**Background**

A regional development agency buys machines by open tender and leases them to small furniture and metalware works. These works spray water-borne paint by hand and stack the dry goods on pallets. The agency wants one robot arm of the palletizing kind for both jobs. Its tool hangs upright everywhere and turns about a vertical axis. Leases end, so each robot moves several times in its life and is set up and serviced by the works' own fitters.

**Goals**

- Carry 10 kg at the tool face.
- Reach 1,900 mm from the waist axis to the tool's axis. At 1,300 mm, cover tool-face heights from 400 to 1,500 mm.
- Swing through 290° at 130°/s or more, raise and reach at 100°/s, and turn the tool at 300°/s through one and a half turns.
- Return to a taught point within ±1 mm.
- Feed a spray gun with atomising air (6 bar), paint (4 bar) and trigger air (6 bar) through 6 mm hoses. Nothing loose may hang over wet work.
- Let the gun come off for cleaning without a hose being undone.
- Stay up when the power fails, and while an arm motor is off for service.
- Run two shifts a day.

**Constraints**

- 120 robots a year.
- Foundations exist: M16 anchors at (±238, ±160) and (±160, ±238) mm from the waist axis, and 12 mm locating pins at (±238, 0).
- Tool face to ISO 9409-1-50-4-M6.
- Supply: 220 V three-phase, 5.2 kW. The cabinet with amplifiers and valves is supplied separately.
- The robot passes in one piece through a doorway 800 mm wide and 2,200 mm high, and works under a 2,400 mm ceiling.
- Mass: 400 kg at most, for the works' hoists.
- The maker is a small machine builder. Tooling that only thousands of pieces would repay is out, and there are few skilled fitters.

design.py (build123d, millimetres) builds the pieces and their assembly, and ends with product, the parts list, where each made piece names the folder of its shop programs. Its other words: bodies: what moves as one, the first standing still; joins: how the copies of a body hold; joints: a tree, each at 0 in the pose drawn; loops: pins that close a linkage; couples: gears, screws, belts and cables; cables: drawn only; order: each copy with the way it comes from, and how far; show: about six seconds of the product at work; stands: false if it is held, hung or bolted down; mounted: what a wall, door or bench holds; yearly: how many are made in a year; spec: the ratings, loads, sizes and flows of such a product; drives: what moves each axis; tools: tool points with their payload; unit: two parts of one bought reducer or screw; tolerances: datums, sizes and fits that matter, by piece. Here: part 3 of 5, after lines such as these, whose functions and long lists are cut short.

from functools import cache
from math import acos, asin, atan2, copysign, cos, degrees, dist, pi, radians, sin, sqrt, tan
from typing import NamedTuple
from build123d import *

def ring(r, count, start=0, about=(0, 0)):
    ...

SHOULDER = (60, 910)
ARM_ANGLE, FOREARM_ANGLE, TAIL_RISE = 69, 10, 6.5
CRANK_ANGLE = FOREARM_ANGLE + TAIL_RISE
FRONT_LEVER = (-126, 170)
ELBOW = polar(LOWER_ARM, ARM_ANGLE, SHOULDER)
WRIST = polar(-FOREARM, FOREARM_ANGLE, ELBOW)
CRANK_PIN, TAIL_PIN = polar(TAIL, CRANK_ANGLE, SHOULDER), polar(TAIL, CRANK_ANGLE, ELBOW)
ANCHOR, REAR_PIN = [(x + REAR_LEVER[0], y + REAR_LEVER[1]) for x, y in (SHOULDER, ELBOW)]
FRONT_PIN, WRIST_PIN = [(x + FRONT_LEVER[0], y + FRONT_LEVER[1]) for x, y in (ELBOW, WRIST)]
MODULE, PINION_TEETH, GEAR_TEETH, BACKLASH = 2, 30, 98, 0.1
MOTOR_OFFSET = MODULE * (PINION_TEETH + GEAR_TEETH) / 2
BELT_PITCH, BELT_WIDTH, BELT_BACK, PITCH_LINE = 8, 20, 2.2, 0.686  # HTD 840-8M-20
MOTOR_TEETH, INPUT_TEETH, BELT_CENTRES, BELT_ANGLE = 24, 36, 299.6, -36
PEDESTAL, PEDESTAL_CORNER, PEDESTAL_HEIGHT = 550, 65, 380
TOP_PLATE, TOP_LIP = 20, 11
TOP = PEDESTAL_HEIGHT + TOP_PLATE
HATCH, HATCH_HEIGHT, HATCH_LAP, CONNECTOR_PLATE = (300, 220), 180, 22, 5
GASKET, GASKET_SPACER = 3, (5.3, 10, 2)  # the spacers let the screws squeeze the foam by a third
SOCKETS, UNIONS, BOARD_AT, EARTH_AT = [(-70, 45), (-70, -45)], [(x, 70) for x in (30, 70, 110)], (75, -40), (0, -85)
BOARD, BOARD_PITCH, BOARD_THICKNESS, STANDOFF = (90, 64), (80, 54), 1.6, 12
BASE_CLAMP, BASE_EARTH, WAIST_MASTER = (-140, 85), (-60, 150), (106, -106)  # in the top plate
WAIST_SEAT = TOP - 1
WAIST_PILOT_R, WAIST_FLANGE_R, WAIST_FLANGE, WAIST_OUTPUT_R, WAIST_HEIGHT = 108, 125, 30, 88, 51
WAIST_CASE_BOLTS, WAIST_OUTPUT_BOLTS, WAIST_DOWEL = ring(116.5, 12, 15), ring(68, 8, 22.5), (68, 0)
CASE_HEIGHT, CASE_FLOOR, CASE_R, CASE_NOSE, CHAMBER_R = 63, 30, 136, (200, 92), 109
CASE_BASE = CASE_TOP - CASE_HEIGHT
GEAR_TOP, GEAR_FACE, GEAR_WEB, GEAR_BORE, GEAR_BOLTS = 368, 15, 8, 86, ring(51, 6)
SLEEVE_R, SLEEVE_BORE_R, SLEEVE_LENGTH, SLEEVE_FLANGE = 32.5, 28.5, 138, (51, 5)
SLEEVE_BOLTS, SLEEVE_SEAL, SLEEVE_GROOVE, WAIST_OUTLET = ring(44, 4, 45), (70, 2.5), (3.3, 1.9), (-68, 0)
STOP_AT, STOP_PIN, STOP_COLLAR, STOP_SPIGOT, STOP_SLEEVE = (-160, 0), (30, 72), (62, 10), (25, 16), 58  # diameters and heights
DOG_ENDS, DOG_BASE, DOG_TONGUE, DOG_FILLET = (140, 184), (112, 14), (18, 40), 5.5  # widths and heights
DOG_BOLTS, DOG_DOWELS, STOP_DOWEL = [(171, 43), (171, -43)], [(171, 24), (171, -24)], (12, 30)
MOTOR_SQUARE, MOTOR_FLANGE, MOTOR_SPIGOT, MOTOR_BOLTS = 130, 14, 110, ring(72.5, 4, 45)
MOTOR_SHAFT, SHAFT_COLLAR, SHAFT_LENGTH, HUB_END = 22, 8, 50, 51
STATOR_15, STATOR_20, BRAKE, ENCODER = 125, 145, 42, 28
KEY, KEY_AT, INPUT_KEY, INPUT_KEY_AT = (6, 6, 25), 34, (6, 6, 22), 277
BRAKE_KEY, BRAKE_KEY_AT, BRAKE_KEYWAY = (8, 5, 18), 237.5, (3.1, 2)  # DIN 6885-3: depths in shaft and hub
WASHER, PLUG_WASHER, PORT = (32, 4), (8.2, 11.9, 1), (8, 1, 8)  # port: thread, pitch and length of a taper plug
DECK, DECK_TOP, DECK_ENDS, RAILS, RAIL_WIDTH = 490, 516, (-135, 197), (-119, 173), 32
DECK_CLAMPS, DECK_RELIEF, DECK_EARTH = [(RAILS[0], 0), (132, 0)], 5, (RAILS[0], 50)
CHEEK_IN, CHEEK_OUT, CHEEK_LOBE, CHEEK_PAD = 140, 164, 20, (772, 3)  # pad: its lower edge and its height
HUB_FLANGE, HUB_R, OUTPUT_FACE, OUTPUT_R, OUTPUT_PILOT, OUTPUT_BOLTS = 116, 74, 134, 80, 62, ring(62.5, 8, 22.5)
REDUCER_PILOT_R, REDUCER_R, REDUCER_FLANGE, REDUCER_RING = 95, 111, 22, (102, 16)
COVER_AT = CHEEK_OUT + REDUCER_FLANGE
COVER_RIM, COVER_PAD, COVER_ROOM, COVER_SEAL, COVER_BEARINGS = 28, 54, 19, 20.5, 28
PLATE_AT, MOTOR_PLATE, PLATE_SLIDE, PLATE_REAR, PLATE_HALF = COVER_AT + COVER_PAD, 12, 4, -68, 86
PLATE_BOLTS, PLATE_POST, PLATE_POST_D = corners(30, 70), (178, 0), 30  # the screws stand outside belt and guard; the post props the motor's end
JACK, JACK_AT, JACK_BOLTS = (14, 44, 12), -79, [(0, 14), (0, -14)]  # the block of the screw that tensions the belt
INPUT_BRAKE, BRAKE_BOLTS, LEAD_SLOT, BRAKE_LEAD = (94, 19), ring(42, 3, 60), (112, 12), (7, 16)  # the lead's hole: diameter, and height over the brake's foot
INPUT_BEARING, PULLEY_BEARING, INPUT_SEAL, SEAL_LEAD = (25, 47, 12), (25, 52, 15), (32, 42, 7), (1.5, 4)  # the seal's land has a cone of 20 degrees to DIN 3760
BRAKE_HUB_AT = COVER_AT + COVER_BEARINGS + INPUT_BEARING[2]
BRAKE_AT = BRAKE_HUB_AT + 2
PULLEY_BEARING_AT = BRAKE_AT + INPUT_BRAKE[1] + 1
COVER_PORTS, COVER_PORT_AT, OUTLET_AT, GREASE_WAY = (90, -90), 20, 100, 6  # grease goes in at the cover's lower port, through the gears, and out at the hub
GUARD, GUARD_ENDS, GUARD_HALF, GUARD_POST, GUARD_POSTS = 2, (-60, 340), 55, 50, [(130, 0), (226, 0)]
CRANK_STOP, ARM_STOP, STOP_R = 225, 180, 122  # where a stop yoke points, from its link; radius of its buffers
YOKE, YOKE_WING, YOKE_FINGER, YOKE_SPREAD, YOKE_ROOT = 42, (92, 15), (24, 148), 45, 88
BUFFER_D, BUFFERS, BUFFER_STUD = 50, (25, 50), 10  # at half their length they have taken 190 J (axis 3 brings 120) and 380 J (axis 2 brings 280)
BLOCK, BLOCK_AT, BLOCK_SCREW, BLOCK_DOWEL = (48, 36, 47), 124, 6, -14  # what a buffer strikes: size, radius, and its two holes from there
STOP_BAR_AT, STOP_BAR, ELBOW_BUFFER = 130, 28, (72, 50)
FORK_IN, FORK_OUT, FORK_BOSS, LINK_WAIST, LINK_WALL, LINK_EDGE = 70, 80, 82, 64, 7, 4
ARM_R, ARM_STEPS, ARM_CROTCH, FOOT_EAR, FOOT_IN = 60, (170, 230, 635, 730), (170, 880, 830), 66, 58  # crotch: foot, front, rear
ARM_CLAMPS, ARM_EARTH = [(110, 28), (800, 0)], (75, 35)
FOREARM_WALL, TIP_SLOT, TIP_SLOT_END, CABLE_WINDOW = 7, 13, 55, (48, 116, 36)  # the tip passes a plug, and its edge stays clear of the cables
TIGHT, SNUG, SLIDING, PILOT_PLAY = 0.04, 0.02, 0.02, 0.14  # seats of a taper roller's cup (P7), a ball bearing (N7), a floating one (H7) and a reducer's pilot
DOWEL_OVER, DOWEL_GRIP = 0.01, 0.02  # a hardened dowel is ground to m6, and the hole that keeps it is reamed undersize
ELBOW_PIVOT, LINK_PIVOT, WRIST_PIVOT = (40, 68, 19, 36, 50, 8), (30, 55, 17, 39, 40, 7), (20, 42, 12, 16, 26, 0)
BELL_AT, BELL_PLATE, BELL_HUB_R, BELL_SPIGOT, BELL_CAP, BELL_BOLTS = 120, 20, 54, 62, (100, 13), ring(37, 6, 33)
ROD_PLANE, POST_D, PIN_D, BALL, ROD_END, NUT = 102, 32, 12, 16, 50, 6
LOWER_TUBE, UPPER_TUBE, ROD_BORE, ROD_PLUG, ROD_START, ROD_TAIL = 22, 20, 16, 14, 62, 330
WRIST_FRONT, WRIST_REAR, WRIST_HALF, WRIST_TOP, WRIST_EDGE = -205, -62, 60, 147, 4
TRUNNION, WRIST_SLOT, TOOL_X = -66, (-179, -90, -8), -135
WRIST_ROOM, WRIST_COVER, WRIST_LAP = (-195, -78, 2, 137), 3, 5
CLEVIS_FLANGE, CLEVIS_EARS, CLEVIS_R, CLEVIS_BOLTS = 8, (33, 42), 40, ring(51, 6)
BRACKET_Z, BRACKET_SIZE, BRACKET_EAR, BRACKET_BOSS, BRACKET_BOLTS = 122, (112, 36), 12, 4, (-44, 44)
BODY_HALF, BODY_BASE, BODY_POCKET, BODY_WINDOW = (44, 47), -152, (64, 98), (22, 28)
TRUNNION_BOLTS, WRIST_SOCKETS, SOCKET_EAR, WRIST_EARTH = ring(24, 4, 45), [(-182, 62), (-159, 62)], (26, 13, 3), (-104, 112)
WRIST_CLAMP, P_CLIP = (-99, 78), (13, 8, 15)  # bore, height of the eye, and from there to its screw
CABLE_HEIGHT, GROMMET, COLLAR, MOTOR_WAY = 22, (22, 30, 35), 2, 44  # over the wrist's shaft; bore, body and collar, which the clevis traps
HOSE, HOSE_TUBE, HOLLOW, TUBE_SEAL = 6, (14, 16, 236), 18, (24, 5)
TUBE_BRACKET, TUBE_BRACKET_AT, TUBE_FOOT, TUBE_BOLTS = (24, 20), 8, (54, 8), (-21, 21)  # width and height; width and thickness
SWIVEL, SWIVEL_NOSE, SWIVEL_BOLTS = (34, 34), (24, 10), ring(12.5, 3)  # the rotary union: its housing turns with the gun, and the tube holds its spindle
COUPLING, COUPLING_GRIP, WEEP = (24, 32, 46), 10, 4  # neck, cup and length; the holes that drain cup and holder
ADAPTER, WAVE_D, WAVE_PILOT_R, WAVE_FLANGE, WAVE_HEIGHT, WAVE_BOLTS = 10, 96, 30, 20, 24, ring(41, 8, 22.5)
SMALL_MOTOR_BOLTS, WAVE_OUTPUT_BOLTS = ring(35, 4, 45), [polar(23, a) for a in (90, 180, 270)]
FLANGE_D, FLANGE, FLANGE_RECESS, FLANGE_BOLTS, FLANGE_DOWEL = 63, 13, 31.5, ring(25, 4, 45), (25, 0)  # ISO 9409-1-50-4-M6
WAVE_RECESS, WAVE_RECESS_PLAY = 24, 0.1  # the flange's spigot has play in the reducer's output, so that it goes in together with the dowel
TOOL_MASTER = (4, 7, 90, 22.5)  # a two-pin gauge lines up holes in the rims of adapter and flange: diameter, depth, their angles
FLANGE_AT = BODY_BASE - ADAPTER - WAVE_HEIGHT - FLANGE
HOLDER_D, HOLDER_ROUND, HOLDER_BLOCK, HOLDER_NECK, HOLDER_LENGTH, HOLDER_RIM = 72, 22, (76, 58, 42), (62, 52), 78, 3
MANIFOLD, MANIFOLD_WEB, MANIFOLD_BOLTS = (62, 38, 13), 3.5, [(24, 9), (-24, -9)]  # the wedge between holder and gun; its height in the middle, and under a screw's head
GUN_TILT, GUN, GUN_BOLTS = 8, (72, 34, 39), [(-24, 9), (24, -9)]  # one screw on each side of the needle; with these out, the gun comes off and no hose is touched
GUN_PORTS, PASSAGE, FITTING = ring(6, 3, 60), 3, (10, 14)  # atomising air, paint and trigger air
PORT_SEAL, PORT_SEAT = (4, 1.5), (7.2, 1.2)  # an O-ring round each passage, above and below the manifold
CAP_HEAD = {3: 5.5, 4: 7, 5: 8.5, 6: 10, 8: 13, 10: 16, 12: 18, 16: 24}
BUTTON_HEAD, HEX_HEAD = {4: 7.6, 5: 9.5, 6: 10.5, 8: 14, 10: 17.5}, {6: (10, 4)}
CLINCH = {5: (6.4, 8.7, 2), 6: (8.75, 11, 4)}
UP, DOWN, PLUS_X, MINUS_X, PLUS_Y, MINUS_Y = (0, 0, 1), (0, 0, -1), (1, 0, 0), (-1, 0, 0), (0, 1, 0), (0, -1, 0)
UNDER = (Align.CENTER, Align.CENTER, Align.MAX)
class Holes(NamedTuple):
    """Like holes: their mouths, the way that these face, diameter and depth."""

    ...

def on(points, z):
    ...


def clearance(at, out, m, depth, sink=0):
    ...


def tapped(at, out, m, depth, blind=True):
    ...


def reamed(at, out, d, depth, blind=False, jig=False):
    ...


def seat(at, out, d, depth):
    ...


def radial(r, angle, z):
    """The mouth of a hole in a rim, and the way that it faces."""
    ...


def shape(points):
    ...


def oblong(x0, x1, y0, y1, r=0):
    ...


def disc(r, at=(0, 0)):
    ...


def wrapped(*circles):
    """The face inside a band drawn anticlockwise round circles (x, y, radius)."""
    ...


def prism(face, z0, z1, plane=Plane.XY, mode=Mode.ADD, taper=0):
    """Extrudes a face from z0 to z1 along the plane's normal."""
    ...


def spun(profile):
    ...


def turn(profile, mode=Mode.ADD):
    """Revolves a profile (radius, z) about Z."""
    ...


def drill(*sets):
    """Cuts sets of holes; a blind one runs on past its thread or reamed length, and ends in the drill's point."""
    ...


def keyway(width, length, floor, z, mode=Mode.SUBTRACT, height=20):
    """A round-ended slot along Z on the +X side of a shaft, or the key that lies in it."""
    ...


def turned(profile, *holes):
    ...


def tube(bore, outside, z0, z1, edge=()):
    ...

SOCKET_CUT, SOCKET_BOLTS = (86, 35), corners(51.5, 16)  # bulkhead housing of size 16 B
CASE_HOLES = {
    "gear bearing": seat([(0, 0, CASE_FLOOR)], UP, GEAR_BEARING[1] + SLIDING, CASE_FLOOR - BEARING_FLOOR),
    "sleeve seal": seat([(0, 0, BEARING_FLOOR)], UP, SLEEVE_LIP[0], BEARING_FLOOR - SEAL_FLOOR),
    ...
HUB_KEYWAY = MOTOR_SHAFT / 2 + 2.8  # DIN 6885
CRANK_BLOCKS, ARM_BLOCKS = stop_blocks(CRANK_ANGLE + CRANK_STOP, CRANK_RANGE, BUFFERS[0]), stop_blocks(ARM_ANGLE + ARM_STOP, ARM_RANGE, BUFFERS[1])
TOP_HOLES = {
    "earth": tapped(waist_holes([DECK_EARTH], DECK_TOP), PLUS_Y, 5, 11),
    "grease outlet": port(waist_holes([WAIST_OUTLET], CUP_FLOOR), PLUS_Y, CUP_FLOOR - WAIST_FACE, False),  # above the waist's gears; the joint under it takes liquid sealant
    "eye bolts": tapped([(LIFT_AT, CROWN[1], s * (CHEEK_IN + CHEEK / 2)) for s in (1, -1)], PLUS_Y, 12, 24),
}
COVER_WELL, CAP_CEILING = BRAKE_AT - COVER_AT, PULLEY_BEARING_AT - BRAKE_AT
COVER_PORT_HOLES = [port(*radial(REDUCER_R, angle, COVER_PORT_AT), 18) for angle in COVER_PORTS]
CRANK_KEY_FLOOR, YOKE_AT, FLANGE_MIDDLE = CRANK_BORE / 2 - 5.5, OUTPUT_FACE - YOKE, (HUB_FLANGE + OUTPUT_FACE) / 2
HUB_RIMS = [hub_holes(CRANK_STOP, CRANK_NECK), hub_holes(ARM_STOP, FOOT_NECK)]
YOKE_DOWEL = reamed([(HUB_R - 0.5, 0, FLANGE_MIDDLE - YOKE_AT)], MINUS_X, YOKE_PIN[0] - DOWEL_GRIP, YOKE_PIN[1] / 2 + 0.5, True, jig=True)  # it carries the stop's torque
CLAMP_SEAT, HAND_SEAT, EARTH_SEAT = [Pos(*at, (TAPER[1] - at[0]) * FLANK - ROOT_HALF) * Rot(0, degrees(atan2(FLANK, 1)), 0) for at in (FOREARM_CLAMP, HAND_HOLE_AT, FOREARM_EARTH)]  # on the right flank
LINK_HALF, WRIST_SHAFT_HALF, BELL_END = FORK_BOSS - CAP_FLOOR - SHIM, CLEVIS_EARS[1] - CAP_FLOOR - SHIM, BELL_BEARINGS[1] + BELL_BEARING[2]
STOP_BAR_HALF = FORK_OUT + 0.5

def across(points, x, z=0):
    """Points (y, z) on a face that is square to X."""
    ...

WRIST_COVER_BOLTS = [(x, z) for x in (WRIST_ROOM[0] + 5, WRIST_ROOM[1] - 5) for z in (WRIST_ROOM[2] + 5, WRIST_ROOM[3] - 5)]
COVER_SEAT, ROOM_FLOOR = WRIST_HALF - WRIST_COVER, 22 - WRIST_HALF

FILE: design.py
HOUSING_HOLES = {
    "clevis screws": tapped(across(CLEVIS_BOLTS, WRIST_REAR), PLUS_X, 6, 10),
    "bracket screws": tapped(across([(y, BRACKET_Z) for y in BRACKET_BOLTS], WRIST_REAR), PLUS_X, 6, 10),
    "cable entry": Holes([(WRIST_REAR, 0, CABLE_HEIGHT)], PLUS_X, GROMMET[1], 30),
    "grommet recess": Holes([(WRIST_REAR, 0, CABLE_HEIGHT)], PLUS_X, GROMMET[2] + 1, COLLAR),
    "body screws": clearance(across(TRUNNION_BOLTS, WRIST_FRONT, TRUNNION), MINUS_X, 6, WRIST_SLOT[0] - WRIST_FRONT, 10),
    "body dowel": reamed([(WRIST_FRONT, 0, TRUNNION)], MINUS_X, 10, WRIST_SLOT[0] - WRIST_FRONT),
    "cover screws": tapped([(x, COVER_SEAT, z) for x, z in WRIST_COVER_BOLTS], PLUS_Y, 4, 10),
    "motor cables": Holes([(TOOL_X, 0, WRIST_SLOT[2])], DOWN, MOTOR_WAY, 14),
    "socket screws": tapped([(x, ROOM_FLOOR, z - SOCKET_EAR[0]) for x, z in WRIST_SOCKETS], PLUS_Y, 4, 9),
    "tube screws": tapped([(TOOL_X + x, ROOM_FLOOR, TUBE_BRACKET_AT + TUBE_BRACKET[1] / 2) for x in TUBE_BOLTS], PLUS_Y, 5, 14),
    "clamp screw": tapped([(WRIST_CLAMP[0] - P_CLIP[2], ROOM_FLOOR, WRIST_CLAMP[1])], PLUS_Y, 4, 9),
    "earth": tapped([(WRIST_EARTH[0], ROOM_FLOOR, WRIST_EARTH[1])], PLUS_Y, 5, 11),
}


def housing_outline():
    return wrapped((0, TRUNNION, WRIST_HALF), (WRIST_HALF - 8, WRIST_TOP - 8, 8), (8 - WRIST_HALF, WRIST_TOP - 8, 8))


def wrist_slot():
    return oblong(*WRIST_SLOT[:2], TRUNNION - WRIST_HALF - 12, WRIST_SLOT[2], 10.5)


def wrist_room():
    x0, x1, z0, z1 = WRIST_ROOM
    return shape([(x0 + 22, z0, 11), (x1 - 22, z0, 11), (x1, z0 + 22, 11), (x1, z1 - 22, 11), (x1 - 22, z1, 11), (x0 + 22, z1, 11), (x0, z1 - 22, 11), (x0, z0 + 22, 11)])


def wrist_cover_outline(play=0):
    x0, x1, z0, z1 = WRIST_ROOM
    lap = WRIST_LAP - 1 - play
    return oblong(x0 - lap, x1 + lap, z0 - lap, z1 + lap, 10.5 - play)


def make_wrist_housing():
    with BuildPart() as housing:
        prism(housing_outline(), WRIST_FRONT, WRIST_REAR, Plane.YZ)
        fillet([e for face in housing.faces().filter_by(Axis.X) for e in face.edges()], WRIST_EDGE)
        prism(wrist_slot(), -WRIST_HALF, WRIST_HALF, Plane.XZ, Mode.SUBTRACT)
        prism(wrist_cover_outline(), -WRIST_HALF, -COVER_SEAT, Plane.XZ, Mode.SUBTRACT)
        prism(wrist_room(), -WRIST_HALF, -ROOM_FLOOR, Plane.XZ, Mode.SUBTRACT)
        drill(*HOUSING_HOLES.values())
    return housing.part


def make_wrist_cover():
    with BuildPart() as cover:
        prism(wrist_cover_outline(0.4), 0, WRIST_COVER)
        drill(clearance(on(WRIST_COVER_BOLTS, WRIST_COVER), UP, 4, WRIST_COVER))
    return cover.part


CLEVIS_FACE = WRIST_REAR + CLEVIS_FLANGE
CLEVIS_HOLES = {
    "screws": clearance(across(CLEVIS_BOLTS, CLEVIS_FACE), PLUS_X, 6, CLEVIS_FLANGE),
    "cables": Holes([(CLEVIS_FACE, 0, CABLE_HEIGHT)], PLUS_X, GROMMET[1], CLEVIS_FLANGE),
    "pivot": seat([(0, -CLEVIS_EARS[1], 0)], MINUS_Y, WRIST_PIVOT[4], 2 * CLEVIS_EARS[1]),
}


def clevis_ear():
    return shape([(CLEVIS_FACE, -CLEVIS_R), (CLEVIS_R, -CLEVIS_R, CLEVIS_R), (CLEVIS_R, CLEVIS_R, CLEVIS_R), (CLEVIS_FACE, CLEVIS_R)])


def make_wrist_clevis():
    with BuildPart() as clevis:
        prism(disc(WRIST_HALF - 1), WRIST_REAR, CLEVIS_FACE, Plane.YZ)
        for s in (1, -1):
            prism(clevis_ear(), s * CLEVIS_EARS[0], s * CLEVIS_EARS[1], Plane.XZ)
        drill(*CLEVIS_HOLES.values())
    return clevis.part


EAR_FACE = -BALL / 2 - BRACKET_BOSS
BRACKET_HOLES = {
    "screws": clearance(across([(y, BRACKET_Z) for y in BRACKET_BOLTS], CLEVIS_FACE), PLUS_X, 6, CLEVIS_FLANGE),
    "rod pin": reamed([(FRONT_LEVER[0], EAR_FACE - BRACKET_EAR, FRONT_LEVER[1])], MINUS_Y, PIN_D, BRACKET_EAR + BRACKET_BOSS),
}
BRACKET_FOOT = (WRIST_REAR, CLEVIS_FACE, BRACKET_Z - BRACKET_SIZE[1] / 2, BRACKET_Z + BRACKET_SIZE[1] / 2)


def bracket_ear():
    (x, z), (x0, x1, z0, z1), r = FRONT_LEVER, BRACKET_FOOT, 15
    return shape([(x0, z0), (x1 + 14, z0, 12), (x1 + 14, z - 10, 25), (x + 25, z + r, 60), (x - r, z + r, r), (x - r, z - r, r), (x0, z - r, 6.5)])


def make_rod_bracket():
    with BuildPart() as bracket:
        prism(oblong(*BRACKET_FOOT), -BRACKET_SIZE[0] / 2, BRACKET_SIZE[0] / 2, Plane.XZ)
        prism(bracket_ear(), -EAR_FACE, BRACKET_EAR - EAR_FACE, Plane.XZ)
        prism(disc(8.5, FRONT_LEVER), BALL / 2, -EAR_FACE, Plane.XZ)
        drill(*BRACKET_HOLES.values())
    return bracket.part


BODY_PIVOT = TRUNNION - BODY_BASE
BODY_HOLES = {
    "reducer screws": tapped(on(WAVE_BOLTS, 0), DOWN, 5, 14),
    "motor cables": Holes([(0, 0, BODY_PIVOT + BODY_HALF[1])], UP, MOTOR_WAY, 40),
    "screws": tapped(across(TRUNNION_BOLTS, -BODY_HALF[0], BODY_PIVOT), MINUS_X, 6, BODY_HALF[0] - BODY_POCKET[0] / 2),
    "dowel": reamed([(-BODY_HALF[0], 0, BODY_PIVOT)], MINUS_X, 10, BODY_HALF[0] - BODY_POCKET[0] / 2),
}


def body_outline():
    y = BODY_HALF[1]
    return shape([(-y, 0), (y, 0), (y, BODY_PIVOT + y, y), (-y, BODY_PIVOT + y, y)])


def body_pocket():
    return oblong(*[-BODY_POCKET[0] / 2, BODY_POCKET[0] / 2] * 2, 10.5)


def body_window():
    return oblong(-BODY_WINDOW[0] / 2, BODY_WINDOW[0] / 2, -10, BODY_WINDOW[1], 4.5)


def make_wrist_body():
    with BuildPart() as body:
        prism(body_outline(), -BODY_HALF[0], BODY_HALF[0], Plane.YZ)
        prism(body_pocket(), 0, BODY_POCKET[1], mode=Mode.SUBTRACT)
        prism(body_window(), -BODY_HALF[0], BODY_HALF[0], Plane.YZ, Mode.SUBTRACT)
        drill(*BODY_HOLES.values())
    return body.part


MOTOR_ADAPTER = [(25, ADAPTER, 0.5), (25, 2), (WAVE_PILOT_R, 2), (WAVE_PILOT_R, 0, 0.5), (WAVE_D / 2, 0, 0.5), (WAVE_D / 2, ADAPTER, 0.5)]
ADAPTER_HOLES = {"reducer screws": clearance(on(WAVE_BOLTS, ADAPTER), UP, 5, ADAPTER), "motor screws": tapped(on(SMALL_MOTOR_BOLTS, ADAPTER), UP, 4, ADAPTER, False)}
RECESS_DEPTH = 6
TUBE_SEAL_AT = RECESS_DEPTH + TUBE_SEAL[1]  # its lip faces up, to the strain wave gear's grease
TUBE_SEAT = [(HOLLOW / 2, FLANGE + 3), (HOLLOW / 2, TUBE_SEAL_AT), (TUBE_SEAL[0] / 2, TUBE_SEAL_AT), (TUBE_SEAL[0] / 2, RECESS_DEPTH, 0.5)]
FLANGE_SPIGOT_R = (WAVE_RECESS - WAVE_RECESS_PLAY) / 2
TOOL_FLANGE = [(FLANGE_RECESS / 2, RECESS_DEPTH), (FLANGE_RECESS / 2, 0, 0.5), (FLANGE_D / 2, 0, 0.5), (FLANGE_D / 2, FLANGE, 0.5), (FLANGE_SPIGOT_R, FLANGE), (FLANGE_SPIGOT_R, FLANGE + 3, 0.5), *TUBE_SEAT]
FLANGE_HOLES = {
    "tool screws": tapped(on(FLANGE_BOLTS, 0), DOWN, 6, FLANGE, False),
    "output screws": clearance(on(WAVE_OUTPUT_BOLTS, 0), DOWN, 6, FLANGE, 6.5),
    "dowel": reamed([(*FLANGE_DOWEL, 0)], DOWN, 6, FLANGE),
}


ADAPTER_MASTER, FLANGE_MASTER = [reamed(*radial(d / 2, angle, height / 2), *TOOL_MASTER[:2], True, jig=True) for d, height, angle in zip((WAVE_D, FLANGE_D), (ADAPTER, FLANGE), TOOL_MASTER[2:])]
COUPLING_PROFILE = [(HOSE_TUBE[1] / 2 + 0.05, 0, 0.5), (COUPLING[0] / 2, 0, 0.5), (COUPLING[0] / 2, COUPLING_GRIP), (COUPLING[1] / 2, COUPLING_GRIP + 4), (COUPLING[1] / 2, COUPLING[2], 0.5),
                    (SWIVEL_NOSE[0] / 2 + 0.03, COUPLING[2], 0.5), (SWIVEL_NOSE[0] / 2 + 0.03, COUPLING_GRIP + 6), (HOSE_TUBE[1] / 2 + 0.05, COUPLING_GRIP + 6)]
COUPLING_HOLES = [tapped(*radial(d / 2, 90, z), 4, 5, False) for d, z in ((COUPLING[0], COUPLING_GRIP / 2), (COUPLING[1], COUPLING[2] - 4))]
NOSE_GRIP = SWIVEL_NOSE[1] - 2
COUPLING_WEEPS = [Holes(*radial(COUPLING[1] / 2, angle, COUPLING[2] - NOSE_GRIP - WEEP / 2), WEEP, 5) for angle in (0, 180)]
TUBE_BRACKET_HOLES = {
    "tube": reamed([(0, 0, TUBE_BRACKET[1])], UP, HOSE_TUBE[1], TUBE_BRACKET[1]),
    "screws": clearance([(x, ROOM_FLOOR + TUBE_FOOT[1], TUBE_BRACKET[1] / 2) for x in TUBE_BOLTS], PLUS_Y, 5, TUBE_FOOT[1]),
    "set screw": tapped(*radial(TUBE_BRACKET[0] / 2, 90, TUBE_BRACKET[1] / 2), 4, 5, False),
}


def make_motor_adapter():
    return turned(MOTOR_ADAPTER, *ADAPTER_HOLES.values(), ADAPTER_MASTER)


def make_tool_flange():
    return turned(TOOL_FLANGE, *FLANGE_HOLES.values(), FLANGE_MASTER)


def make_hose_tube():  # stands still, holds the rotary union's spindle, and keeps the hoses off the motor's shaft
    return turned(tube(*HOSE_TUBE[:2], 0, HOSE_TUBE[2]))


def make_union_coupling():  # joins the tube to the union's spindle, round its three fittings
    return turned(COUPLING_PROFILE, *COUPLING_HOLES, *COUPLING_WEEPS)


def tube_bracket_outline():
    r, half, top = TUBE_BRACKET[0] / 2, TUBE_FOOT[0] / 2, ROOM_FLOOR + TUBE_FOOT[1]
    side = [(half, ROOM_FLOOR), (half, top), (r, top, 4.5), (r, r, r - 2)]
    return shape([*side, *((-p[0], *p[1:]) for p in side[::-1])])


def make_tube_bracket():
    with BuildPart() as bracket:
        prism(tube_bracket_outline(), 0, TUBE_BRACKET[1])
        drill(*TUBE_BRACKET_HOLES.values())
    return bracket.part


GUN_SEAT, WEDGE = Pos(0, 0, -MANIFOLD[2]) * Rot(0, GUN_TILT, 0), MANIFOLD[2] + 5  # from the manifold's top; its height before the seat is cut
BLOCK_END, BLOCK_SHIFT = HOLDER_ROUND + HOLDER_BLOCK[2], 5
HOLDER_HOLES = {
    "flange": seat([(0, 0, HOLDER_RIM)], UP, FLANGE_D + SLIDING, HOLDER_RIM),  # ISO 9409-1: centred on the flange's 63 h8
    "flange screws": clearance(on(FLANGE_BOLTS, -HOLDER_LENGTH), DOWN, 6, HOLDER_LENGTH, HOLDER_LENGTH - 40),
    "dowel": reamed([(*FLANGE_DOWEL, 0)], UP, 6, 8, True),
    "union": seat([(0, 0, 0)], UP, SWIVEL[0] + 0.1, HOLDER_LENGTH),
    "manifold screws": tapped(on(MANIFOLD_BOLTS, -HOLDER_LENGTH), DOWN, 5, 11),
    "weep hole": Holes([(0, HOLDER_BLOCK[1] / 2, SWIVEL[1] + WEEP / 2 - HOLDER_LENGTH)], PLUS_Y, WEEP, (HOLDER_BLOCK[1] - SWIVEL[0]) / 2 + 1),
}
MANIFOLD_HOLES = {
    "O-ring seats": Holes(on(GUN_PORTS, 0), UP, *PORT_SEAT),
    "passages": Holes(on(GUN_PORTS, 0), UP, PASSAGE, WEDGE),
    "union screws": clearance(on(SWIVEL_BOLTS, -WEDGE), DOWN, 4, WEDGE, WEDGE - MANIFOLD_WEB),
    "holder screws": clearance(on(MANIFOLD_BOLTS, -WEDGE), DOWN, 5, WEDGE, WEDGE - MANIFOLD_WEB),
    "gun screws": tapped([tuple((GUN_SEAT * Pos(x, y)).position) for x, y in GUN_BOLTS], tuple(-Plane(GUN_SEAT).z_dir), 5, WEDGE, False),
}


def holder_block():
    x, y, _ = HOLDER_BLOCK
    return oblong(BLOCK_SHIFT - x / 2, BLOCK_SHIFT + x / 2, -y / 2, y / 2, 5)


def holder_neck():
    x, y = HOLDER_NECK
    return oblong(-x / 2, x / 2, -y / 2, y / 2, 5)


def make_gun_holder():
    with BuildPart() as holder:
        prism(disc(HOLDER_D / 2), HOLDER_RIM, -HOLDER_ROUND)
        prism(holder_block(), -HOLDER_ROUND, -BLOCK_END)
        prism(holder_neck(), -BLOCK_END, -HOLDER_LENGTH)
        drill(*HOLDER_HOLES.values())
    return holder.part


def manifold_outline():
    x, y, _ = MANIFOLD
    return oblong(-x / 2, x / 2, -y / 2, y / 2, 3)


def make_gun_manifold():
    """A wedge that tilts the gun and leads the union's three ports to it."""
    with BuildPart() as manifold:
        prism(manifold_outline(), 0, -WEDGE)
        split(bisect_by=Plane(GUN_SEAT))
        drill(*MANIFOLD_HOLES.values())
    return manifold.part


# ---------------------------------------------------------------- Bought parts
def hexagon(flats):
    return shape(ring(flats / sqrt(3), 6))


def screw(standard, m, length):
    with BuildPart() as piece:
        if standard == "ISO4762":
            head, top = [(CAP_HEAD[m] / 2, 0), (CAP_HEAD[m] / 2, m, m / 12), (0, m)], m
        elif standard == "ISO7380":
            r, top = BUTTON_HEAD[m] / 2, 0.55 * m
            head = [(r, 0), (r, 0.15 * top), (0.88 * r, 0.45 * top), (0.68 * r, 0.77 * top), (0.42 * r, top), (0, top)]
        else:
            head, top = [(0, 0)], 0
        turn([(0, -length), (m / 2, -length, min(0.12 * m, 0.6)), (m / 2, 0), *head])
        if standard == "ISO4017":
            prism(hexagon(HEX_HEAD[m][0]), 0, HEX_HEAD[m][1])
        else:
            prism(hexagon((0.8 if standard == "ISO4762" else 0.55) * m), top, top - (0.35 if standard == "ISO7380" else 0.55) * m, mode=Mode.SUBTRACT)
    return piece.part


def nut(m, flats, height):
    with BuildPart() as piece:
        prism(hexagon(flats), 0, height)
        turn([(m / 2, 0), (flats / 2, 0), (flats * 0.6, height / 5), (flats * 0.6, height * 0.8), (flats / 2, height), (m / 2, height)], Mode.INTERSECT)
    return piece.part


def dowel(d, length):
    return turned([(0, 0), (d / 2, 0, 0.6), (d / 2, length, 0.6), (0, length)])


def hardened_dowel(d, length):
    return dowel(d + DOWEL_OVER, length)


def clinch_nut(m):
    shank, body, height = CLINCH[m]
    return turned([(m / 2, -0.9), (shank / 2 - 0.02, -0.9), (shank / 2 - 0.02, 0), (body / 2, 0), (body / 2, height), (m / 2, height)])


def key(width, height, length):
    with BuildPart() as piece:
        keyway(width, length, 0, 0, Mode.ADD, height)
    return piece.part


def ball_bearing(bore, outside, width, floats=False):
    race = (bore + 0.32 * (outside - bore)) / 2
    row = lambda r, half: [(r - sunk, width / 2 + s * half) for sunk, s in ((0, -1), (1.2, -1), (1.2, 1), (0, 1))] * floats
    inner = turned([(bore / 2, 0, 0.5), (race, 0), *row(race, width / 5 + 0.05), (race, width), (bore / 2, width, 0.5)])
    return inner, turned([(race + 0.3, 0), *row(race + 0.3, width / 5), (race + 0.3, width), (outside / 2, width, 0.5), (outside / 2, 0, 0.5)])


def taper_bearing(bore, outside, width, station, sleeve, seal):
    """Cone and cup; the cone's large face is at the top."""
    small, large = outside / 2 - 6, outside / 2 - 3
    return turned([(bore / 2, 0, 0.5), (small, 0), (large, width), (bore / 2, width, 0.5)]), turned([(small + 0.02, 0), (outside / 2, 0, 0.3), (outside / 2, width, 0.3), (large + 0.02, width)])


def lip_seal(shaft, outside, width):
    """Its lip and open side are at z = 0."""
    r, big, wall = shaft / 2, outside / 2, min(2, (outside - shaft) / 6)
    return turned([(r, 0), (r + wall, 0), (r + wall, width - 2), (big - wall, width - 2), (big - wall, 0), (big, 0, 0.4), (big, width), (r + 0.5, width), (r + 0.5, 2), (r, 1)])


def buffer(length):
    """A polyurethane cylinder on a steel foot with a stud."""
    return turned([(0, -BUFFER_STUD), (5, -BUFFER_STUD, 0.6), (5, 0), (BUFFER_D / 2, 0), (BUFFER_D / 2, length, 2), (0, length)])


def buffer_sleeve(pin, outside, length):
    """A polyurethane sleeve that is stretched over a pin."""
    return turned([(pin / 2 - 0.2, 0, 2.5), (outside / 2, 0, 3), (outside / 2, length, 3), (pin / 2 - 0.2, length, 2.5)])


EYE_STUD = 20.5


def eye_bolt():
    """DIN 580 M12."""
    with BuildPart() as bolt:
        turn([(0, -EYE_STUD), (6, -EYE_STUD, 0.6), (6, 0), (15, 0), (15, 4), (9, 11), (0, 11)])
        with Locations(Pos(0, 0, 26)):
            Torus(21, 6, rotation=(90, 0, 0))
    return bolt.part


def taper_plug():
    with BuildPart() as piece:
        turn([(0, -PORT[2]), (PORT[0] / 2, -PORT[2], 0.6), (PORT[0] / 2, 0), (0, 0)])
        prism(hexagon(4), 0, -4, mode=Mode.SUBTRACT)
    return piece.part


def o_ring(bore, cord):
    with BuildPart() as seal:
        Torus((bore + cord) / 2, cord / 2)
    return seal.part


WAIST_CASE_HOLES = clearance(on(WAIST_CASE_BOLTS, WAIST_FLANGE), UP, 10, WAIST_FLANGE)
WAIST_OUTPUT_THREADS, WAIST_INPUT_THREADS = tapped(on(WAIST_OUTPUT_BOLTS, WAIST_HEIGHT), UP, 12, 22), tapped(on(GEAR_BOLTS, GEAR_TOP - WAIST_SEAT), DOWN, 6, 9, False)
SLEEVE_SEAT, SLEEVE_RING = WAIST_HEIGHT - SLEEVE_FLANGE[1] - 0.5, sum(SLEEVE_SEAL) / 2
SLEEVE_THREADS = tapped(on(SLEEVE_BOLTS, SLEEVE_SEAT), UP, 5, 10)


def waist_reducer():
    """Case, output and hollow input; z = 0 under the case's flange."""
    inner, gear, bearing = WAIST_OUTPUT_R + 0.3, GEAR_TOP - WAIST_SEAT, CASE_BASE + CASE_FLOOR - WAIST_SEAT
    case = turned([(inner, -19), (WAIST_PILOT_R - 0.01, -19, 1), (WAIST_PILOT_R - 0.01, 0), (WAIST_FLANGE_R, 0), (WAIST_FLANGE_R, WAIST_FLANGE, 1), (100, WAIST_FLANGE), (100, 42, 1), (inner, 42)], WAIST_CASE_HOLES)
    groove = [(SLEEVE_RING + s * SLEEVE_GROOVE[0] / 2, SLEEVE_SEAT - deep * SLEEVE_GROOVE[1]) for s, deep in ((1, 0), (1, 1), (-1, 1), (-1, 0))]
    output = turned([(45.3, -19), (WAIST_OUTPUT_R - 0.01, -19), (WAIST_OUTPUT_R - 0.01, WAIST_HEIGHT, 1), (SLEEVE_FLANGE[0], WAIST_HEIGHT), (SLEEVE_FLANGE[0], SLEEVE_SEAT), *groove,
                     (SLEEVE_R + 1, SLEEVE_SEAT), (SLEEVE_R + 1, 5), (45.3, 5)], WAIST_OUTPUT_THREADS, SLEEVE_THREADS, reamed([(*WAIST_DOWEL, WAIST_HEIGHT)], UP, 10, 12),
                    Holes([(*WAIST_OUTLET, WAIST_HEIGHT)], UP, GREASE_WAY, WAIST_HEIGHT + 19))
    hub = turned([(35, bearing - 10), (40, bearing - 10, 0.5), (40, bearing), (GEAR_BORE / 2 - 0.01, bearing), (GEAR_BORE / 2 - 0.01, gear), (58, gear), (58, gear + 9), (45, gear + 9), (45, 4.7), (35, 4.7)], WAIST_INPUT_THREADS)
    return case, output, hub


ARM_OUTPUT_THREADS, INPUT_END, PULLEY_AT = tapped(on(OUTPUT_BOLTS, OUTPUT_FACE), DOWN, 10, 20), PLATE_AT + SHAFT_LENGTH, PULLEY_BEARING_AT + PULLEY_BEARING[2]
INPUT_THREAD, MOTOR_THREAD = tapped([(0, 0, INPUT_END)], UP, 8, 18), tapped([(0, 0, SHAFT_LENGTH)], UP, 8, 18)
O_RING_AT, KEY_FLOOR, BRAKE_KEY_FLOOR = COVER_AT + 7, MOTOR_SHAFT / 2 - 3.5, INPUT_BEARING[0] / 2 - BRAKE_KEYWAY[0]


def arm_reducer():
    """Case, output and input shaft, at their stations."""
    pilot, inner, end = REDUCER_PILOT_R - 0.01, OUTPUT_R + 0.3, COVER_AT + 16
    case = turned([(inner, CHEEK_IN), (pilot, CHEEK_IN, 1), (pilot, CHEEK_OUT), (REDUCER_R, CHEEK_OUT), (REDUCER_R, COVER_AT), (pilot, COVER_AT), (pilot, O_RING_AT - 2), (92.6, O_RING_AT - 2), (92.6, O_RING_AT + 2),
                   (pilot, O_RING_AT + 2), (pilot, end, 1), (inner, end)], clearance(on(ring(*REDUCER_RING, 11.25), COVER_AT), UP, 8, REDUCER_FLANGE))
    output = turned([(6, OUTPUT_FACE + 5), (OUTPUT_PILOT / 2, OUTPUT_FACE + 5), (OUTPUT_PILOT / 2, OUTPUT_FACE), (OUTPUT_R, OUTPUT_FACE, 1), (OUTPUT_R, end), (17, end), (17, end - 23), (6, end - 23)], ARM_OUTPUT_THREADS)
    land, journal, shoulder = INPUT_SEAL[0] / 2, INPUT_BEARING[0] / 2, COVER_AT + COVER_BEARINGS
    with BuildPart() as shaft:
        turn([(0, end - 21), (land, end - 21, 1), (land, shoulder - SEAL_LEAD[1]), (land - SEAL_LEAD[0], shoulder), (journal, shoulder), (journal, PULLEY_AT - 0.5, 0.5),
              (MOTOR_SHAFT / 2 - 0.01, PULLEY_AT - 0.5), (MOTOR_SHAFT / 2 - 0.01, INPUT_END, 0.5), (0, INPUT_END)])
        keyway(BRAKE_KEY[0], BRAKE_KEY[2], BRAKE_KEY_FLOOR, BRAKE_KEY_AT)
        keyway(INPUT_KEY[0], INPUT_KEY[2], KEY_FLOOR, INPUT_KEY_AT)
        drill(INPUT_THREAD)
    return case, output, shaft.part


BRAKE_HOLES = clearance(on(BRAKE_BOLTS, INPUT_BRAKE[1]), UP, 4, INPUT_BRAKE[1], 4)


def input_brake():
    """Magnet body, whose spigot retains the locating bearing, and hub with its friction disc, which spaces the inner rings; z = 0 in the cover's well."""
    (d, height), foot, bore, spigot = INPUT_BRAKE, BRAKE_HUB_AT - BRAKE_AT, INPUT_BEARING[0] / 2, INPUT_BEARING[1] / 2 - 0.02
    body = turned([(20, foot), (spigot, foot, 0.5), (spigot, 0), (d / 2, 0), (d / 2, height, 0.5), (20, height), (20, 16.2), (36, 16.2), (36, 12.8), (20, 12.8)], BRAKE_HOLES)
    with BuildPart() as hub:
        turn([(bore, foot, 0.5), (16, foot), (19, foot + 2), (19, 13), (35, 13), (35, 16), (19, 16), (19, CAP_CEILING - 2), (16, CAP_CEILING), (bore, CAP_CEILING)])
        prism(oblong(0, bore + BRAKE_KEYWAY[1], -BRAKE_KEY[0] / 2, BRAKE_KEY[0] / 2), foot, CAP_CEILING, mode=Mode.SUBTRACT)
    return body, hub.part

POWER_SOCKET, SHOULDER_SOCKET, ENCODER_SOCKET = (23, -106, MOTOR_SQUARE / 2), (40, -120, MOTOR_SQUARE / 2), (17, -14, 45)  # thread, station, where it stands
PLUG, SHOULDER_PLUG = 34, 48


def socket_thread(socket):
    d, z, y = socket
    return [{"male": True, "d": d, "pitch": 1, "from": [0, y + 4, z], "to": [0, y + 14, z]}]


def motor_frame(square, notch):
    a, b = square / 2, square / 2 - notch
    return shape([(a, -b, 3), (a, b, 3), (b, b, 5), (b, a, 3), (-b, a, 3), (-b, b, 5), (-a, b, 3), (-a, -b, 3), (-b, -b, 5), (-b, -a, 3), (b, -a, 3), (b, -b, 5)])


def servo_motor(length, socket):
    """Stator in its housing, and rotor; z = 0 at the flange."""
    with BuildPart() as stator:
        prism(oblong(*[-MOTOR_SQUARE / 2, MOTOR_SQUARE / 2] * 2, 12), 0, -MOTOR_FLANGE)
        prism(motor_frame(MOTOR_SQUARE, 23), -MOTOR_FLANGE, -length)
        prism(disc(MOTOR_SPIGOT / 2 - 0.01), 0, 5)
        prism(disc(socket[0] / 2, (0, socket[1])), -socket[2], -socket[2] - 14, Plane.XZ)
        turn([(0, 5), (15.1, 5), (15.1, -20), (34, -20), (34, 12 - length), (10.1, 12 - length), (10.1, -length), (0, -length)], Mode.SUBTRACT)
        drill(clearance(on(MOTOR_BOLTS, 0), UP, 8, MOTOR_FLANGE))
    with BuildPart() as rotor:
        turn([(0, -length - BRAKE - 10), (10, -length - BRAKE - 10), (10, 12.5 - length), (33.5, 12.5 - length), (33.5, -20.5), (15, -20.5), (15, SHAFT_COLLAR), (MOTOR_SHAFT / 2 - 0.01, SHAFT_COLLAR),
              (MOTOR_SHAFT / 2 - 0.01, SHAFT_LENGTH, 0.5), (0, SHAFT_LENGTH)])
        keyway(KEY[0], KEY[2], KEY_FLOOR, KEY_AT)
        drill(MOTOR_THREAD)
    return stator.part, rotor.part


def servo_brake():
    with BuildPart() as brake:
        prism(motor_frame(MOTOR_SQUARE - 2, 23), 0, -BRAKE)
        prism(disc(10.1), 0, -BRAKE, mode=Mode.SUBTRACT)
    return brake.part


def servo_encoder():
    with BuildPart() as encoder:
        turn([(10.5, 0), (ENCODER_SOCKET[2], 0), (ENCODER_SOCKET[2], -ENCODER, 3), (0, -ENCODER), (0, -11), (10.5, -11)])
        prism(disc(ENCODER_SOCKET[0] / 2, (0, ENCODER_SOCKET[1])), 3 - ENCODER_SOCKET[2], -ENCODER_SOCKET[2] - 14, Plane.XZ)
    return encoder.part


def plug(d, length=PLUG):
    """A keyed round plug with its coupling nut."""
    return turned([(d / 2, 0), (d / 2 + 2.5, 0, 0.5), (d / 2 + 2.5, 14, 0.5), (d / 2 - 1, 14), (d / 2 - 1, length - 8), (d / 3, length), (0, length), (0, 10), (d / 2, 10)])


def tip_radius(teeth):
    return teeth * BELT_PITCH / 2 / pi - PITCH_LINE


def pulley(teeth, hub_r, length, flanged):
    r, face = tip_radius(teeth), BELT_WIDTH + 6
    with BuildPart() as wheel:
        turn([(MOTOR_SHAFT / 2, 0), (hub_r, 0), (hub_r, length - face), (r, length - face), (r, length), (MOTOR_SHAFT / 2, length)])
        with Locations(Pos(0, 0, length)), PolarLocations(r - 0.9, teeth):
            Cylinder(2.6, face, align=UNDER, mode=Mode.SUBTRACT)
        for z in (length - face, length - 1.5) * flanged:
            turn(tube(2 * hub_r, 2 * r + 7, z, z + 1.5))
        prism(oblong(0, HUB_KEYWAY, -KEY[0] / 2, KEY[0] / 2), 0, length, mode=Mode.SUBTRACT)
    return wheel.part


POST_THREAD = tapped([(0, 0, GUARD_POST)], UP, 6, 12)


def guard_post():
    with BuildPart() as post:
        prism(hexagon(10), 0, GUARD_POST)
        turn([(0, -MOTOR_PLATE), (3, -MOTOR_PLATE, 0.5), (3, 0), (0, 0)])
        drill(POST_THREAD)
    return post.part


def timing_belt():
    inside, outside = [wrapped((0, 0, tip_radius(INPUT_TEETH) + t), (BELT_CENTRES, 0, tip_radius(MOTOR_TEETH) + t)) for t in (0, BELT_BACK)]
    with BuildPart() as belt:
        prism(outside - inside, -BELT_WIDTH / 2, BELT_WIDTH / 2)
    return belt.part


SMALL_MOTOR, SMALL_FLANGE, SMALL_SHAFT = 95, 7, 18
WAVE_THREADS = tapped(on(WAVE_OUTPUT_BOLTS, -WAVE_HEIGHT), DOWN, 6, 12.5, False)


def small_shaft(play=0):
    return disc(12 + play) - oblong(11 + play, 13, -13, 13)


def tool_motor():
    """Stator with brake and encoder, and hollow rotor; z = 0 at the flange, and the shaft points down."""
    with BuildPart() as stator:
        prism(oblong(-30, 30, -30, 30, 8), 0, SMALL_FLANGE)
        prism(motor_frame(60, 11.5), SMALL_FLANGE, SMALL_MOTOR - 20)
        prism(disc(26), SMALL_MOTOR - 20, SMALL_MOTOR)
        prism(disc(24.99), 0, -3)
        turn([(0, -3), (12.1, -3), (12.1, 8), (19, 8), (19, 48), (12.1, 48), (12.1, SMALL_MOTOR - 4), (HOLLOW / 2, SMALL_MOTOR - 4), (HOLLOW / 2, SMALL_MOTOR), (0, SMALL_MOTOR)], Mode.SUBTRACT)
        drill(clearance(on(SMALL_MOTOR_BOLTS, SMALL_FLANGE), UP, 4, SMALL_FLANGE))
    with BuildPart() as rotor:
        turn([(0, -4), (12, -4), (12, 8.5), (18.5, 8.5), (18.5, 47.5), (12, 47.5), (12, SMALL_MOTOR - 5), (0, SMALL_MOTOR - 5)])
        prism(small_shaft(), -4, -SMALL_SHAFT)
        prism(disc(HOLLOW / 2), -SMALL_SHAFT, SMALL_MOTOR, mode=Mode.SUBTRACT)
    return stator.part, rotor.part


def strain_wave():
    """Circular spline and case, flexspline and output, wave generator; z = 0 at the case's top face."""
    case = turned([(25, 1.8), (WAVE_PILOT_R - 0.01, 1.8), (WAVE_PILOT_R - 0.01, 0), (WAVE_D / 2, 0, 0.5), (WAVE_D / 2, -WAVE_FLANGE, 0.5), (30.3, -WAVE_FLANGE), (30.3, -11), (25, -11)], clearance(on(WAVE_BOLTS, 0), UP, 5, WAVE_FLANGE))
    output = turned([(HOLLOW / 2, -11.5), (30, -11.5), (30, -WAVE_HEIGHT), (WAVE_RECESS / 2, -WAVE_HEIGHT), (WAVE_RECESS / 2, 3.5 - WAVE_HEIGHT), (HOLLOW / 2, 3.5 - WAVE_HEIGHT)],
                    WAVE_THREADS, reamed([(*FLANGE_DOWEL, -WAVE_HEIGHT)], DOWN, 6, 6))
    with BuildPart() as generator:
        prism(disc(24.7) - small_shaft(0.01), -11, 1)
    return case, output, generator.part


ROD_END_THREAD = tapped([(ROD_END, 0, 0)], PLUS_X, 12, 24, False)


def rod_end():
    """Housing and ball of a female rod end, DIN ISO 12240-4 K 12."""
    with BuildPart() as ball:
        Sphere(11.1)
        turn(tube(PIN_D, 30, -BALL / 2, BALL / 2), Mode.INTERSECT)
    with BuildPart() as housing:
        turn([(0, -6), (16, -6, 1.5), (16, 6, 1.5), (0, 6)])
        add(spun([(0, 12), (5.5, 12), (8.75, 20), (8.75, ROD_END - 8), (10.5, ROD_END - 6), (10.5, ROD_END), (0, ROD_END)]).rotate(Axis.Y, 90))
        Sphere(11.15, mode=Mode.SUBTRACT)
        drill(ROD_END_THREAD)
    return housing.part, ball.part


ARM_EYE, BASE_EYE = (23, 21), (34, 30)  # a cable clamp's eye: diameter and height


def clamp_thread(d, height):
    return tapped([(0, 0, 0)], DOWN, 6, height - d / 2 + 0.5, False)


def cable_clamp(d, height):
    """Its bow is hinged, and snaps shut over the bundle."""
    with BuildPart() as clamp:
        prism(wrapped((0, height, d / 2 + 3.5), (-8, 1, 1), (8, 1, 1)) - disc(d / 2, (0, height)) - oblong(0, d, height, height + 0.5), -8, 8, Plane.YZ)
        drill(clamp_thread(d, height))
    return clamp.part


def p_clip():
    (bore, height, reach), ear = P_CLIP, SOCKET_EAR[2]
    with BuildPart() as clip:
        prism(disc(height + 0.2, (0, height + 0.2)) + oblong(-reach - 6, 2, 0, ear) - disc(bore / 2, (0, height)), -6, 6, Plane.YZ)
        drill(clearance([(0, -reach, ear)], UP, 4, ear))
    return clip.part


def grommet():
    """It is slit, and goes round the bundle once the plugs have passed."""
    bore, body, collar = [d / 2 for d in GROMMET]
    with BuildPart() as piece:
        turn([(bore, -COLLAR, 1), (collar, -COLLAR), (collar, 0), (body, 0), (body, CLEVIS_FLANGE + 2, 1), (bore, CLEVIS_FLANGE + 2, 1)])
        prism(oblong(-0.15, 0.15, 0, collar), -COLLAR, CLEVIS_FLANGE + 2, mode=Mode.SUBTRACT)
    return piece.part


SWIVEL_INLETS, SWIVEL_THREADS = tapped(on(GUN_PORTS, SWIVEL[1] + SWIVEL_NOSE[1]), UP, 5, 7), tapped(on(SWIVEL_BOLTS, 0), DOWN, 4, 8)


def rotary_union():
    """Housing with the outlets in its end face, and spindle with the inlets; z = 0 under the housing."""
    (d, height), (nose, length), end = SWIVEL, SWIVEL_NOSE, 12
    housing = turned([(0, 0), (d / 2, 0, 0.5), (d / 2, height, 0.5), (nose / 2 + 0.05, height), (nose / 2 + 0.05, end), (0, end)], SWIVEL_THREADS, Holes(on(GUN_PORTS, 0), DOWN, PASSAGE, end / 2))
    return housing, turned([(0, end + 0.3), (nose / 2, end + 0.3), (nose / 2, height + length, 0.5), (0, height + length)], SWIVEL_INLETS)


def wrist_socket():
    """The socket on a lead of the tool's motor; it points along Z, and its ear lies on the -Y side."""
    screw_at, height, ear = SOCKET_EAR
    with BuildPart() as socket:
        prism(oblong(-10, 10, -height, 10, 2), -20, 0)
        prism(disc(ENCODER_SOCKET[0] / 2), 0, 14)
        prism(oblong(-6, 6, -height, ear - height), -screw_at - 6, -20)
        drill(clearance([(0, ear - height, -screw_at)], PLUS_Y, 4, ear))
    return socket.part


def base_socket():
    with BuildPart() as socket:
        prism(oblong(-56.5, 56.5, -21.5, 21.5, 4), 0, 5)
        prism(oblong(-46, 46, -21.5, 21.5, 4), 5, 29)
        prism(oblong(-42, 42, -17, 17, 3), 0, -18)
        for x in (-28, 28):
            prism(disc(2.5, (x, 22)), -25, 25, Plane.XZ)
        prism(oblong(-42, 42, -17.5, 17.5, 3), 29, 14, mode=Mode.SUBTRACT)
        drill(clearance(on(SOCKET_BOLTS, 5), UP, 4, 5))
    return socket.part


def ring_terminal():
    with BuildPart() as lug:
        prism(wrapped((0, 0, 5), (15, 0, 1.5)) - disc(2.65), 0, 1)
        prism(disc(2.3, (0, 2.6)), 9, 16, Plane.YZ)
    return lug.part


UNION = 16


def bulkhead_union():
    with BuildPart() as union:
        prism(hexagon(17), 0, 6)
        turn([(0, -UNION), (7, -UNION, 0.5), (7, 10), (5.5, 10), (5.5, 13), (0, 13)])
        drill(Holes([(0, 0, 13)], UP, 5, UNION + 13))
    return union.part


GUN_HOLES, NOZZLE_AT = clearance(on(GUN_BOLTS, -GUN[2]), DOWN, 5, GUN[2], 8), (GUN[0] / 2, 0, -22)
GUN_INLETS = Holes([(x / cos(radians(GUN_TILT)), y, 0) for x, y in GUN_PORTS], UP, *PORT_SEAT)


def push_in_fitting():
    d, length = FITTING
    return turned([(1.25, -5), (2.5, -5, 0.4), (2.5, 0), (d / 2, 0, 0.5), (d / 2, length, 0.5), (HOSE / 2, length), (HOSE / 2, 3), (1.25, 3)])


def spray_gun():
    """The gun's body, and its air cap along Z."""
    x, y, z = GUN
    with BuildPart() as body:
        prism(shape([(-x / 2, -z, 8), (x / 2, -z, 2), (x / 2, 0, 2), (-x / 2, 0, 5)]), -y / 2, y / 2, Plane.XZ)
        drill(GUN_HOLES, GUN_INLETS, GUN_INLETS._replace(d=PASSAGE, depth=6))
    with BuildPart() as cap:
        turn([(0, 0), (15.5, 0), (15.5, 13, 1.5), (11, 13), (9, 17), (3, 17), (2, 19), (0.7, 19), (0.7, 5), (0, 5)])
        for s in (1, -1):
            prism(shape([(s * 6, 14), (s * 12, 12), (s * 12, 25, 2), (s * 9, 25)]), -3.5, 3.5, Plane.XZ)
    return body.part, cap.part


# ---------------------------------------------------------------- Places
FLIP = Rot(180, 0, 0)


def left(at=(0, 0), angle=0, z=0):
    """A frame of the side view; its Z points to the robot's left."""
    return Plane.XZ.location * Pos(*at, z) * Rot(0, 0, angle)


def right(at=(0, 0), angle=0, z=0):
    return left(at, angle) * FLIP * Pos(0, 0, z)


def lift(z):
    return Pos(0, 0, z)


def seated(frame, holes, grip=0):
    """Where the screws of a set of holes bear."""
    return [frame * place for place in holes.places(grip)]


AT_TOP, AT_CASE, AT_WAIST, AT_NECK = lift(PEDESTAL_HEIGHT), lift(CASE_BASE), lift(WAIST_SEAT), lift(TOP)
AT_GASKET = Plane((0, PEDESTAL / 2, HATCH_HEIGHT), x_dir=PLUS_X, z_dir=PLUS_Y).location
AT_HATCH = AT_GASKET * lift(GASKET_SPACER[2])
AT_BOARD = AT_HATCH * Pos(*BOARD_AT, CONNECTOR_PLATE - STANDOFF) * FLIP
AT_TURRET, AT_ARM, AT_CRANK, AT_LINK = left(), left(SHOULDER, ARM_ANGLE), left(SHOULDER, CRANK_ANGLE), left(CRANK_PIN, ARM_ANGLE)
AT_FOREARM, AT_BELL = left(ELBOW, FOREARM_ANGLE), left(ELBOW, 0, BELL_AT)
AT_WRIST = Pos(WRIST[0], 0, WRIST[1])
AT_BODY, AT_WAVE, AT_FLANGE = [AT_WRIST * Pos(TOOL_X, 0, z) for z in (BODY_BASE, BODY_BASE - ADAPTER, FLANGE_AT)]
AT_MANIFOLD = AT_FLANGE * lift(-HOLDER_LENGTH)
AT_GUN = AT_MANIFOLD * GUN_SEAT
DRIVES, OUTPUTS = [left(SHOULDER, BELT_ANGLE), right(SHOULDER, BELT_ANGLE)], [AT_CRANK, right(SHOULDER, ARM_ANGLE)]  # axis 3, axis 2
MOTORS = [AT_CASE * Pos(MOTOR_OFFSET, 0), DRIVES[0] * Pos(BELT_CENTRES, 0, PLATE_AT) * Rot(0, 0, 180), DRIVES[1] * Pos(BELT_CENTRES, 0, PLATE_AT)]  # axes 1, 3, 2
STATORS = [STATOR_15, STATOR_15, STATOR_20]
PINION_TURN = Rot(0, 0, 180 / PINION_TEETH)
ROTORS = [MOTORS[0] * PINION_TURN, *MOTORS[1:]]
POWER_PLUGS = [m * Pos(0, y + 4, z) * Rot(-90, 0, 0) for m, (_, z, y) in zip(MOTORS, (POWER_SOCKET, POWER_SOCKET, SHOULDER_SOCKET))]
ENCODER_PLUGS = [m * Pos(0, ENCODER_SOCKET[2] + 4, ENCODER_SOCKET[1] - length - BRAKE) * Rot(-90, 0, 0) for m, length in zip(MOTORS, STATORS)]
SHAFT_ENDS = [m * lift(HUB_END) for m in ROTORS] + [d * lift(PLATE_AT + HUB_END) for d in DRIVES] + [left(ELBOW, 0, BELL_END)]
AT_STOP_BAR = AT_ARM * Pos(STOP_BAR_AT, 0)
SHAFT_ENDS += [AT_STOP_BAR * side * lift(STOP_BAR_HALF) for side in (Pos(), FLIP)]
LINK_ENDS = [side(at, ARM_ANGLE) for at in (CRANK_PIN, TAIL_PIN) for side in (left, right)]
ELBOW_ENDS, WRIST_ENDS = [left(ELBOW, ARM_ANGLE), right(ELBOW, ARM_ANGLE)], [left(WRIST), right(WRIST)]
EYES = [left(ANCHOR, ARM_ANGLE, ROD_PLANE), left(REAR_PIN, ARM_ANGLE + 180, ROD_PLANE), left(FRONT_PIN, FOREARM_ANGLE + 180), left(WRIST_PIN, FOREARM_ANGLE)]
STUDS = [eye * Pos(ROD_START, 0) * Rot(0, -90, 0) for eye in EYES]
PINS = [right(ANCHOR, 0, -CHEEK_OUT), right(REAR_PIN, 0, -BELL_AT - BELL_PLATE), right(FRONT_PIN, 0, -BELL_AT - BELL_PLATE), right(WRIST_PIN, 0, EAR_FACE - BRACKET_EAR)]
CLAMPS = [*(Pos(*at, DECK_TOP) for at in DECK_CLAMPS), AT_ARM * Pos(*ARM_CLAMPS[0], -FOOT_EAR), AT_ARM * Pos(*ARM_CLAMPS[1], -FORK_IN), AT_FOREARM * CLAMP_SEAT * lift(FOREARM_WALL)]
AT_BASE_CLAMP = AT_TOP * Pos(*BASE_CLAMP) * FLIP * Rot(0, 0, 90)
EARTHS = [AT_HATCH * Pos(*EARTH_AT) * Rot(0, 180, 0), AT_TOP * Pos(*BASE_EARTH) * Rot(0, 180, 0), Pos(*DECK_EARTH, DECK_TOP), AT_ARM * Pos(*ARM_EARTH, -FORK_OUT) * FLIP * Rot(0, 0, -90),
          AT_FOREARM * EARTH_SEAT * lift(FOREARM_WALL), AT_WRIST * Plane((WRIST_EARTH[0], ROOM_FLOOR, WRIST_EARTH[1]), x_dir=DOWN, z_dir=PLUS_Y).location]  # connector plate, pedestal, turret, lower arm, forearm, wrist
AT_STOP_PIN, AT_SLEEVE, AT_HAND_COVER = Pos(*STOP_AT, TOP), AT_WAIST * lift(SLEEVE_SEAT + SLEEVE_FLANGE[1] - SLEEVE_LENGTH), AT_FOREARM * HAND_SEAT * FLIP
STOP_WASHERS = [AT_STOP_PIN * lift(-TOP_PLATE) * FLIP] + [Pos(*at, DECK_TOP) for at in DOG_BOLTS]
BLOCKS = [AT_TURRET * block * side * lift(-CHEEK_IN) for blocks, side in ((CRANK_BLOCKS, FLIP), (ARM_BLOCKS, Pos())) for block in blocks]
YOKES = [frame * Rot(0, 0, angle) * lift(YOKE_AT) for frame, angle in zip(OUTPUTS, (CRANK_STOP, ARM_STOP))]
BUFFER_SEATS = [yoke * Pos(STOP_R, s * YOKE_FINGER[0] / 2, YOKE / 2) * Rot(-90 * s, 0, 0) for yoke in YOKES for s in (1, -1)]
STOP_DOWELS = [Pos(*at, DECK - DOG_BASE[1]) for at in DOG_DOWELS] + [block * Pos(BLOCK_DOWEL, 0, -STOP_DOWEL[1] / 2) for block in BLOCKS]
YOKE_DOWELS = [yoke * YOKE_DOWEL.places(-YOKE_DOWEL.depth)[0] for yoke in YOKES]
EYE_BOLTS = [Pos(x, -z, y) for x, y, z in TOP_HOLES["eye bolts"].at]
PADS, WELLS = [[d * lift(z) for d in DRIVES] for z in (PLATE_AT, BRAKE_AT)]
JACKS, JACK_SCREWS = [pad * Pos(JACK_AT, 0) for pad in PADS], [pad * Pos(PLATE_REAR, 0, JACK[2] / 2) * Rot(0, -90, 0) for pad in PADS]
PLATE_WASHERS = [pad * Pos(*at, MOTOR_PLATE) for pad in PADS for at in (*PLATE_BOLTS, PLATE_POST)]
GUARDS = [d * lift(PLATE_AT + MOTOR_PLATE) for d in DRIVES]
GREASE_PORTS = seated(AT_CASE, CASE_HOLES["grease plugs"])  # the waist's inlet and drain
PORTS = seated(AT_TURRET, TOP_HOLES["grease outlet"]) + [p for d in DRIVES for holes in COVER_PORT_HOLES for p in seated(d * lift(COVER_AT), holes)]
PORTS += [p for frame, holes in zip(OUTPUTS, HUB_RIMS) for p in seated(frame, holes[3])]
AT_WRIST_COVER = AT_WRIST * Plane.XZ.offset(-WRIST_HALF).location
BULKHEADS = [AT_HATCH * Pos(*at, CONNECTOR_PLATE) for at in UNIONS]
TOOL_SOCKETS = [AT_WRIST * Pos(x, ROOM_FLOOR + SOCKET_EAR[1], z) for x, z in WRIST_SOCKETS]  # power, encoder
AT_WRIST_CLAMP = AT_WRIST * Plane((WRIST_CLAMP[0], ROOM_FLOOR, WRIST_CLAMP[1]), x_dir=UP, z_dir=PLUS_Y).location
COUPLING_TOP = SWIVEL[1] + SWIVEL_NOSE[1] - NOSE_GRIP + COUPLING[2]
AT_COUPLING, AT_HOSE_TUBE = AT_MANIFOLD * lift(COUPLING_TOP) * Rot(0, 180, 0), AT_MANIFOLD * lift(COUPLING_TOP - COUPLING_GRIP)
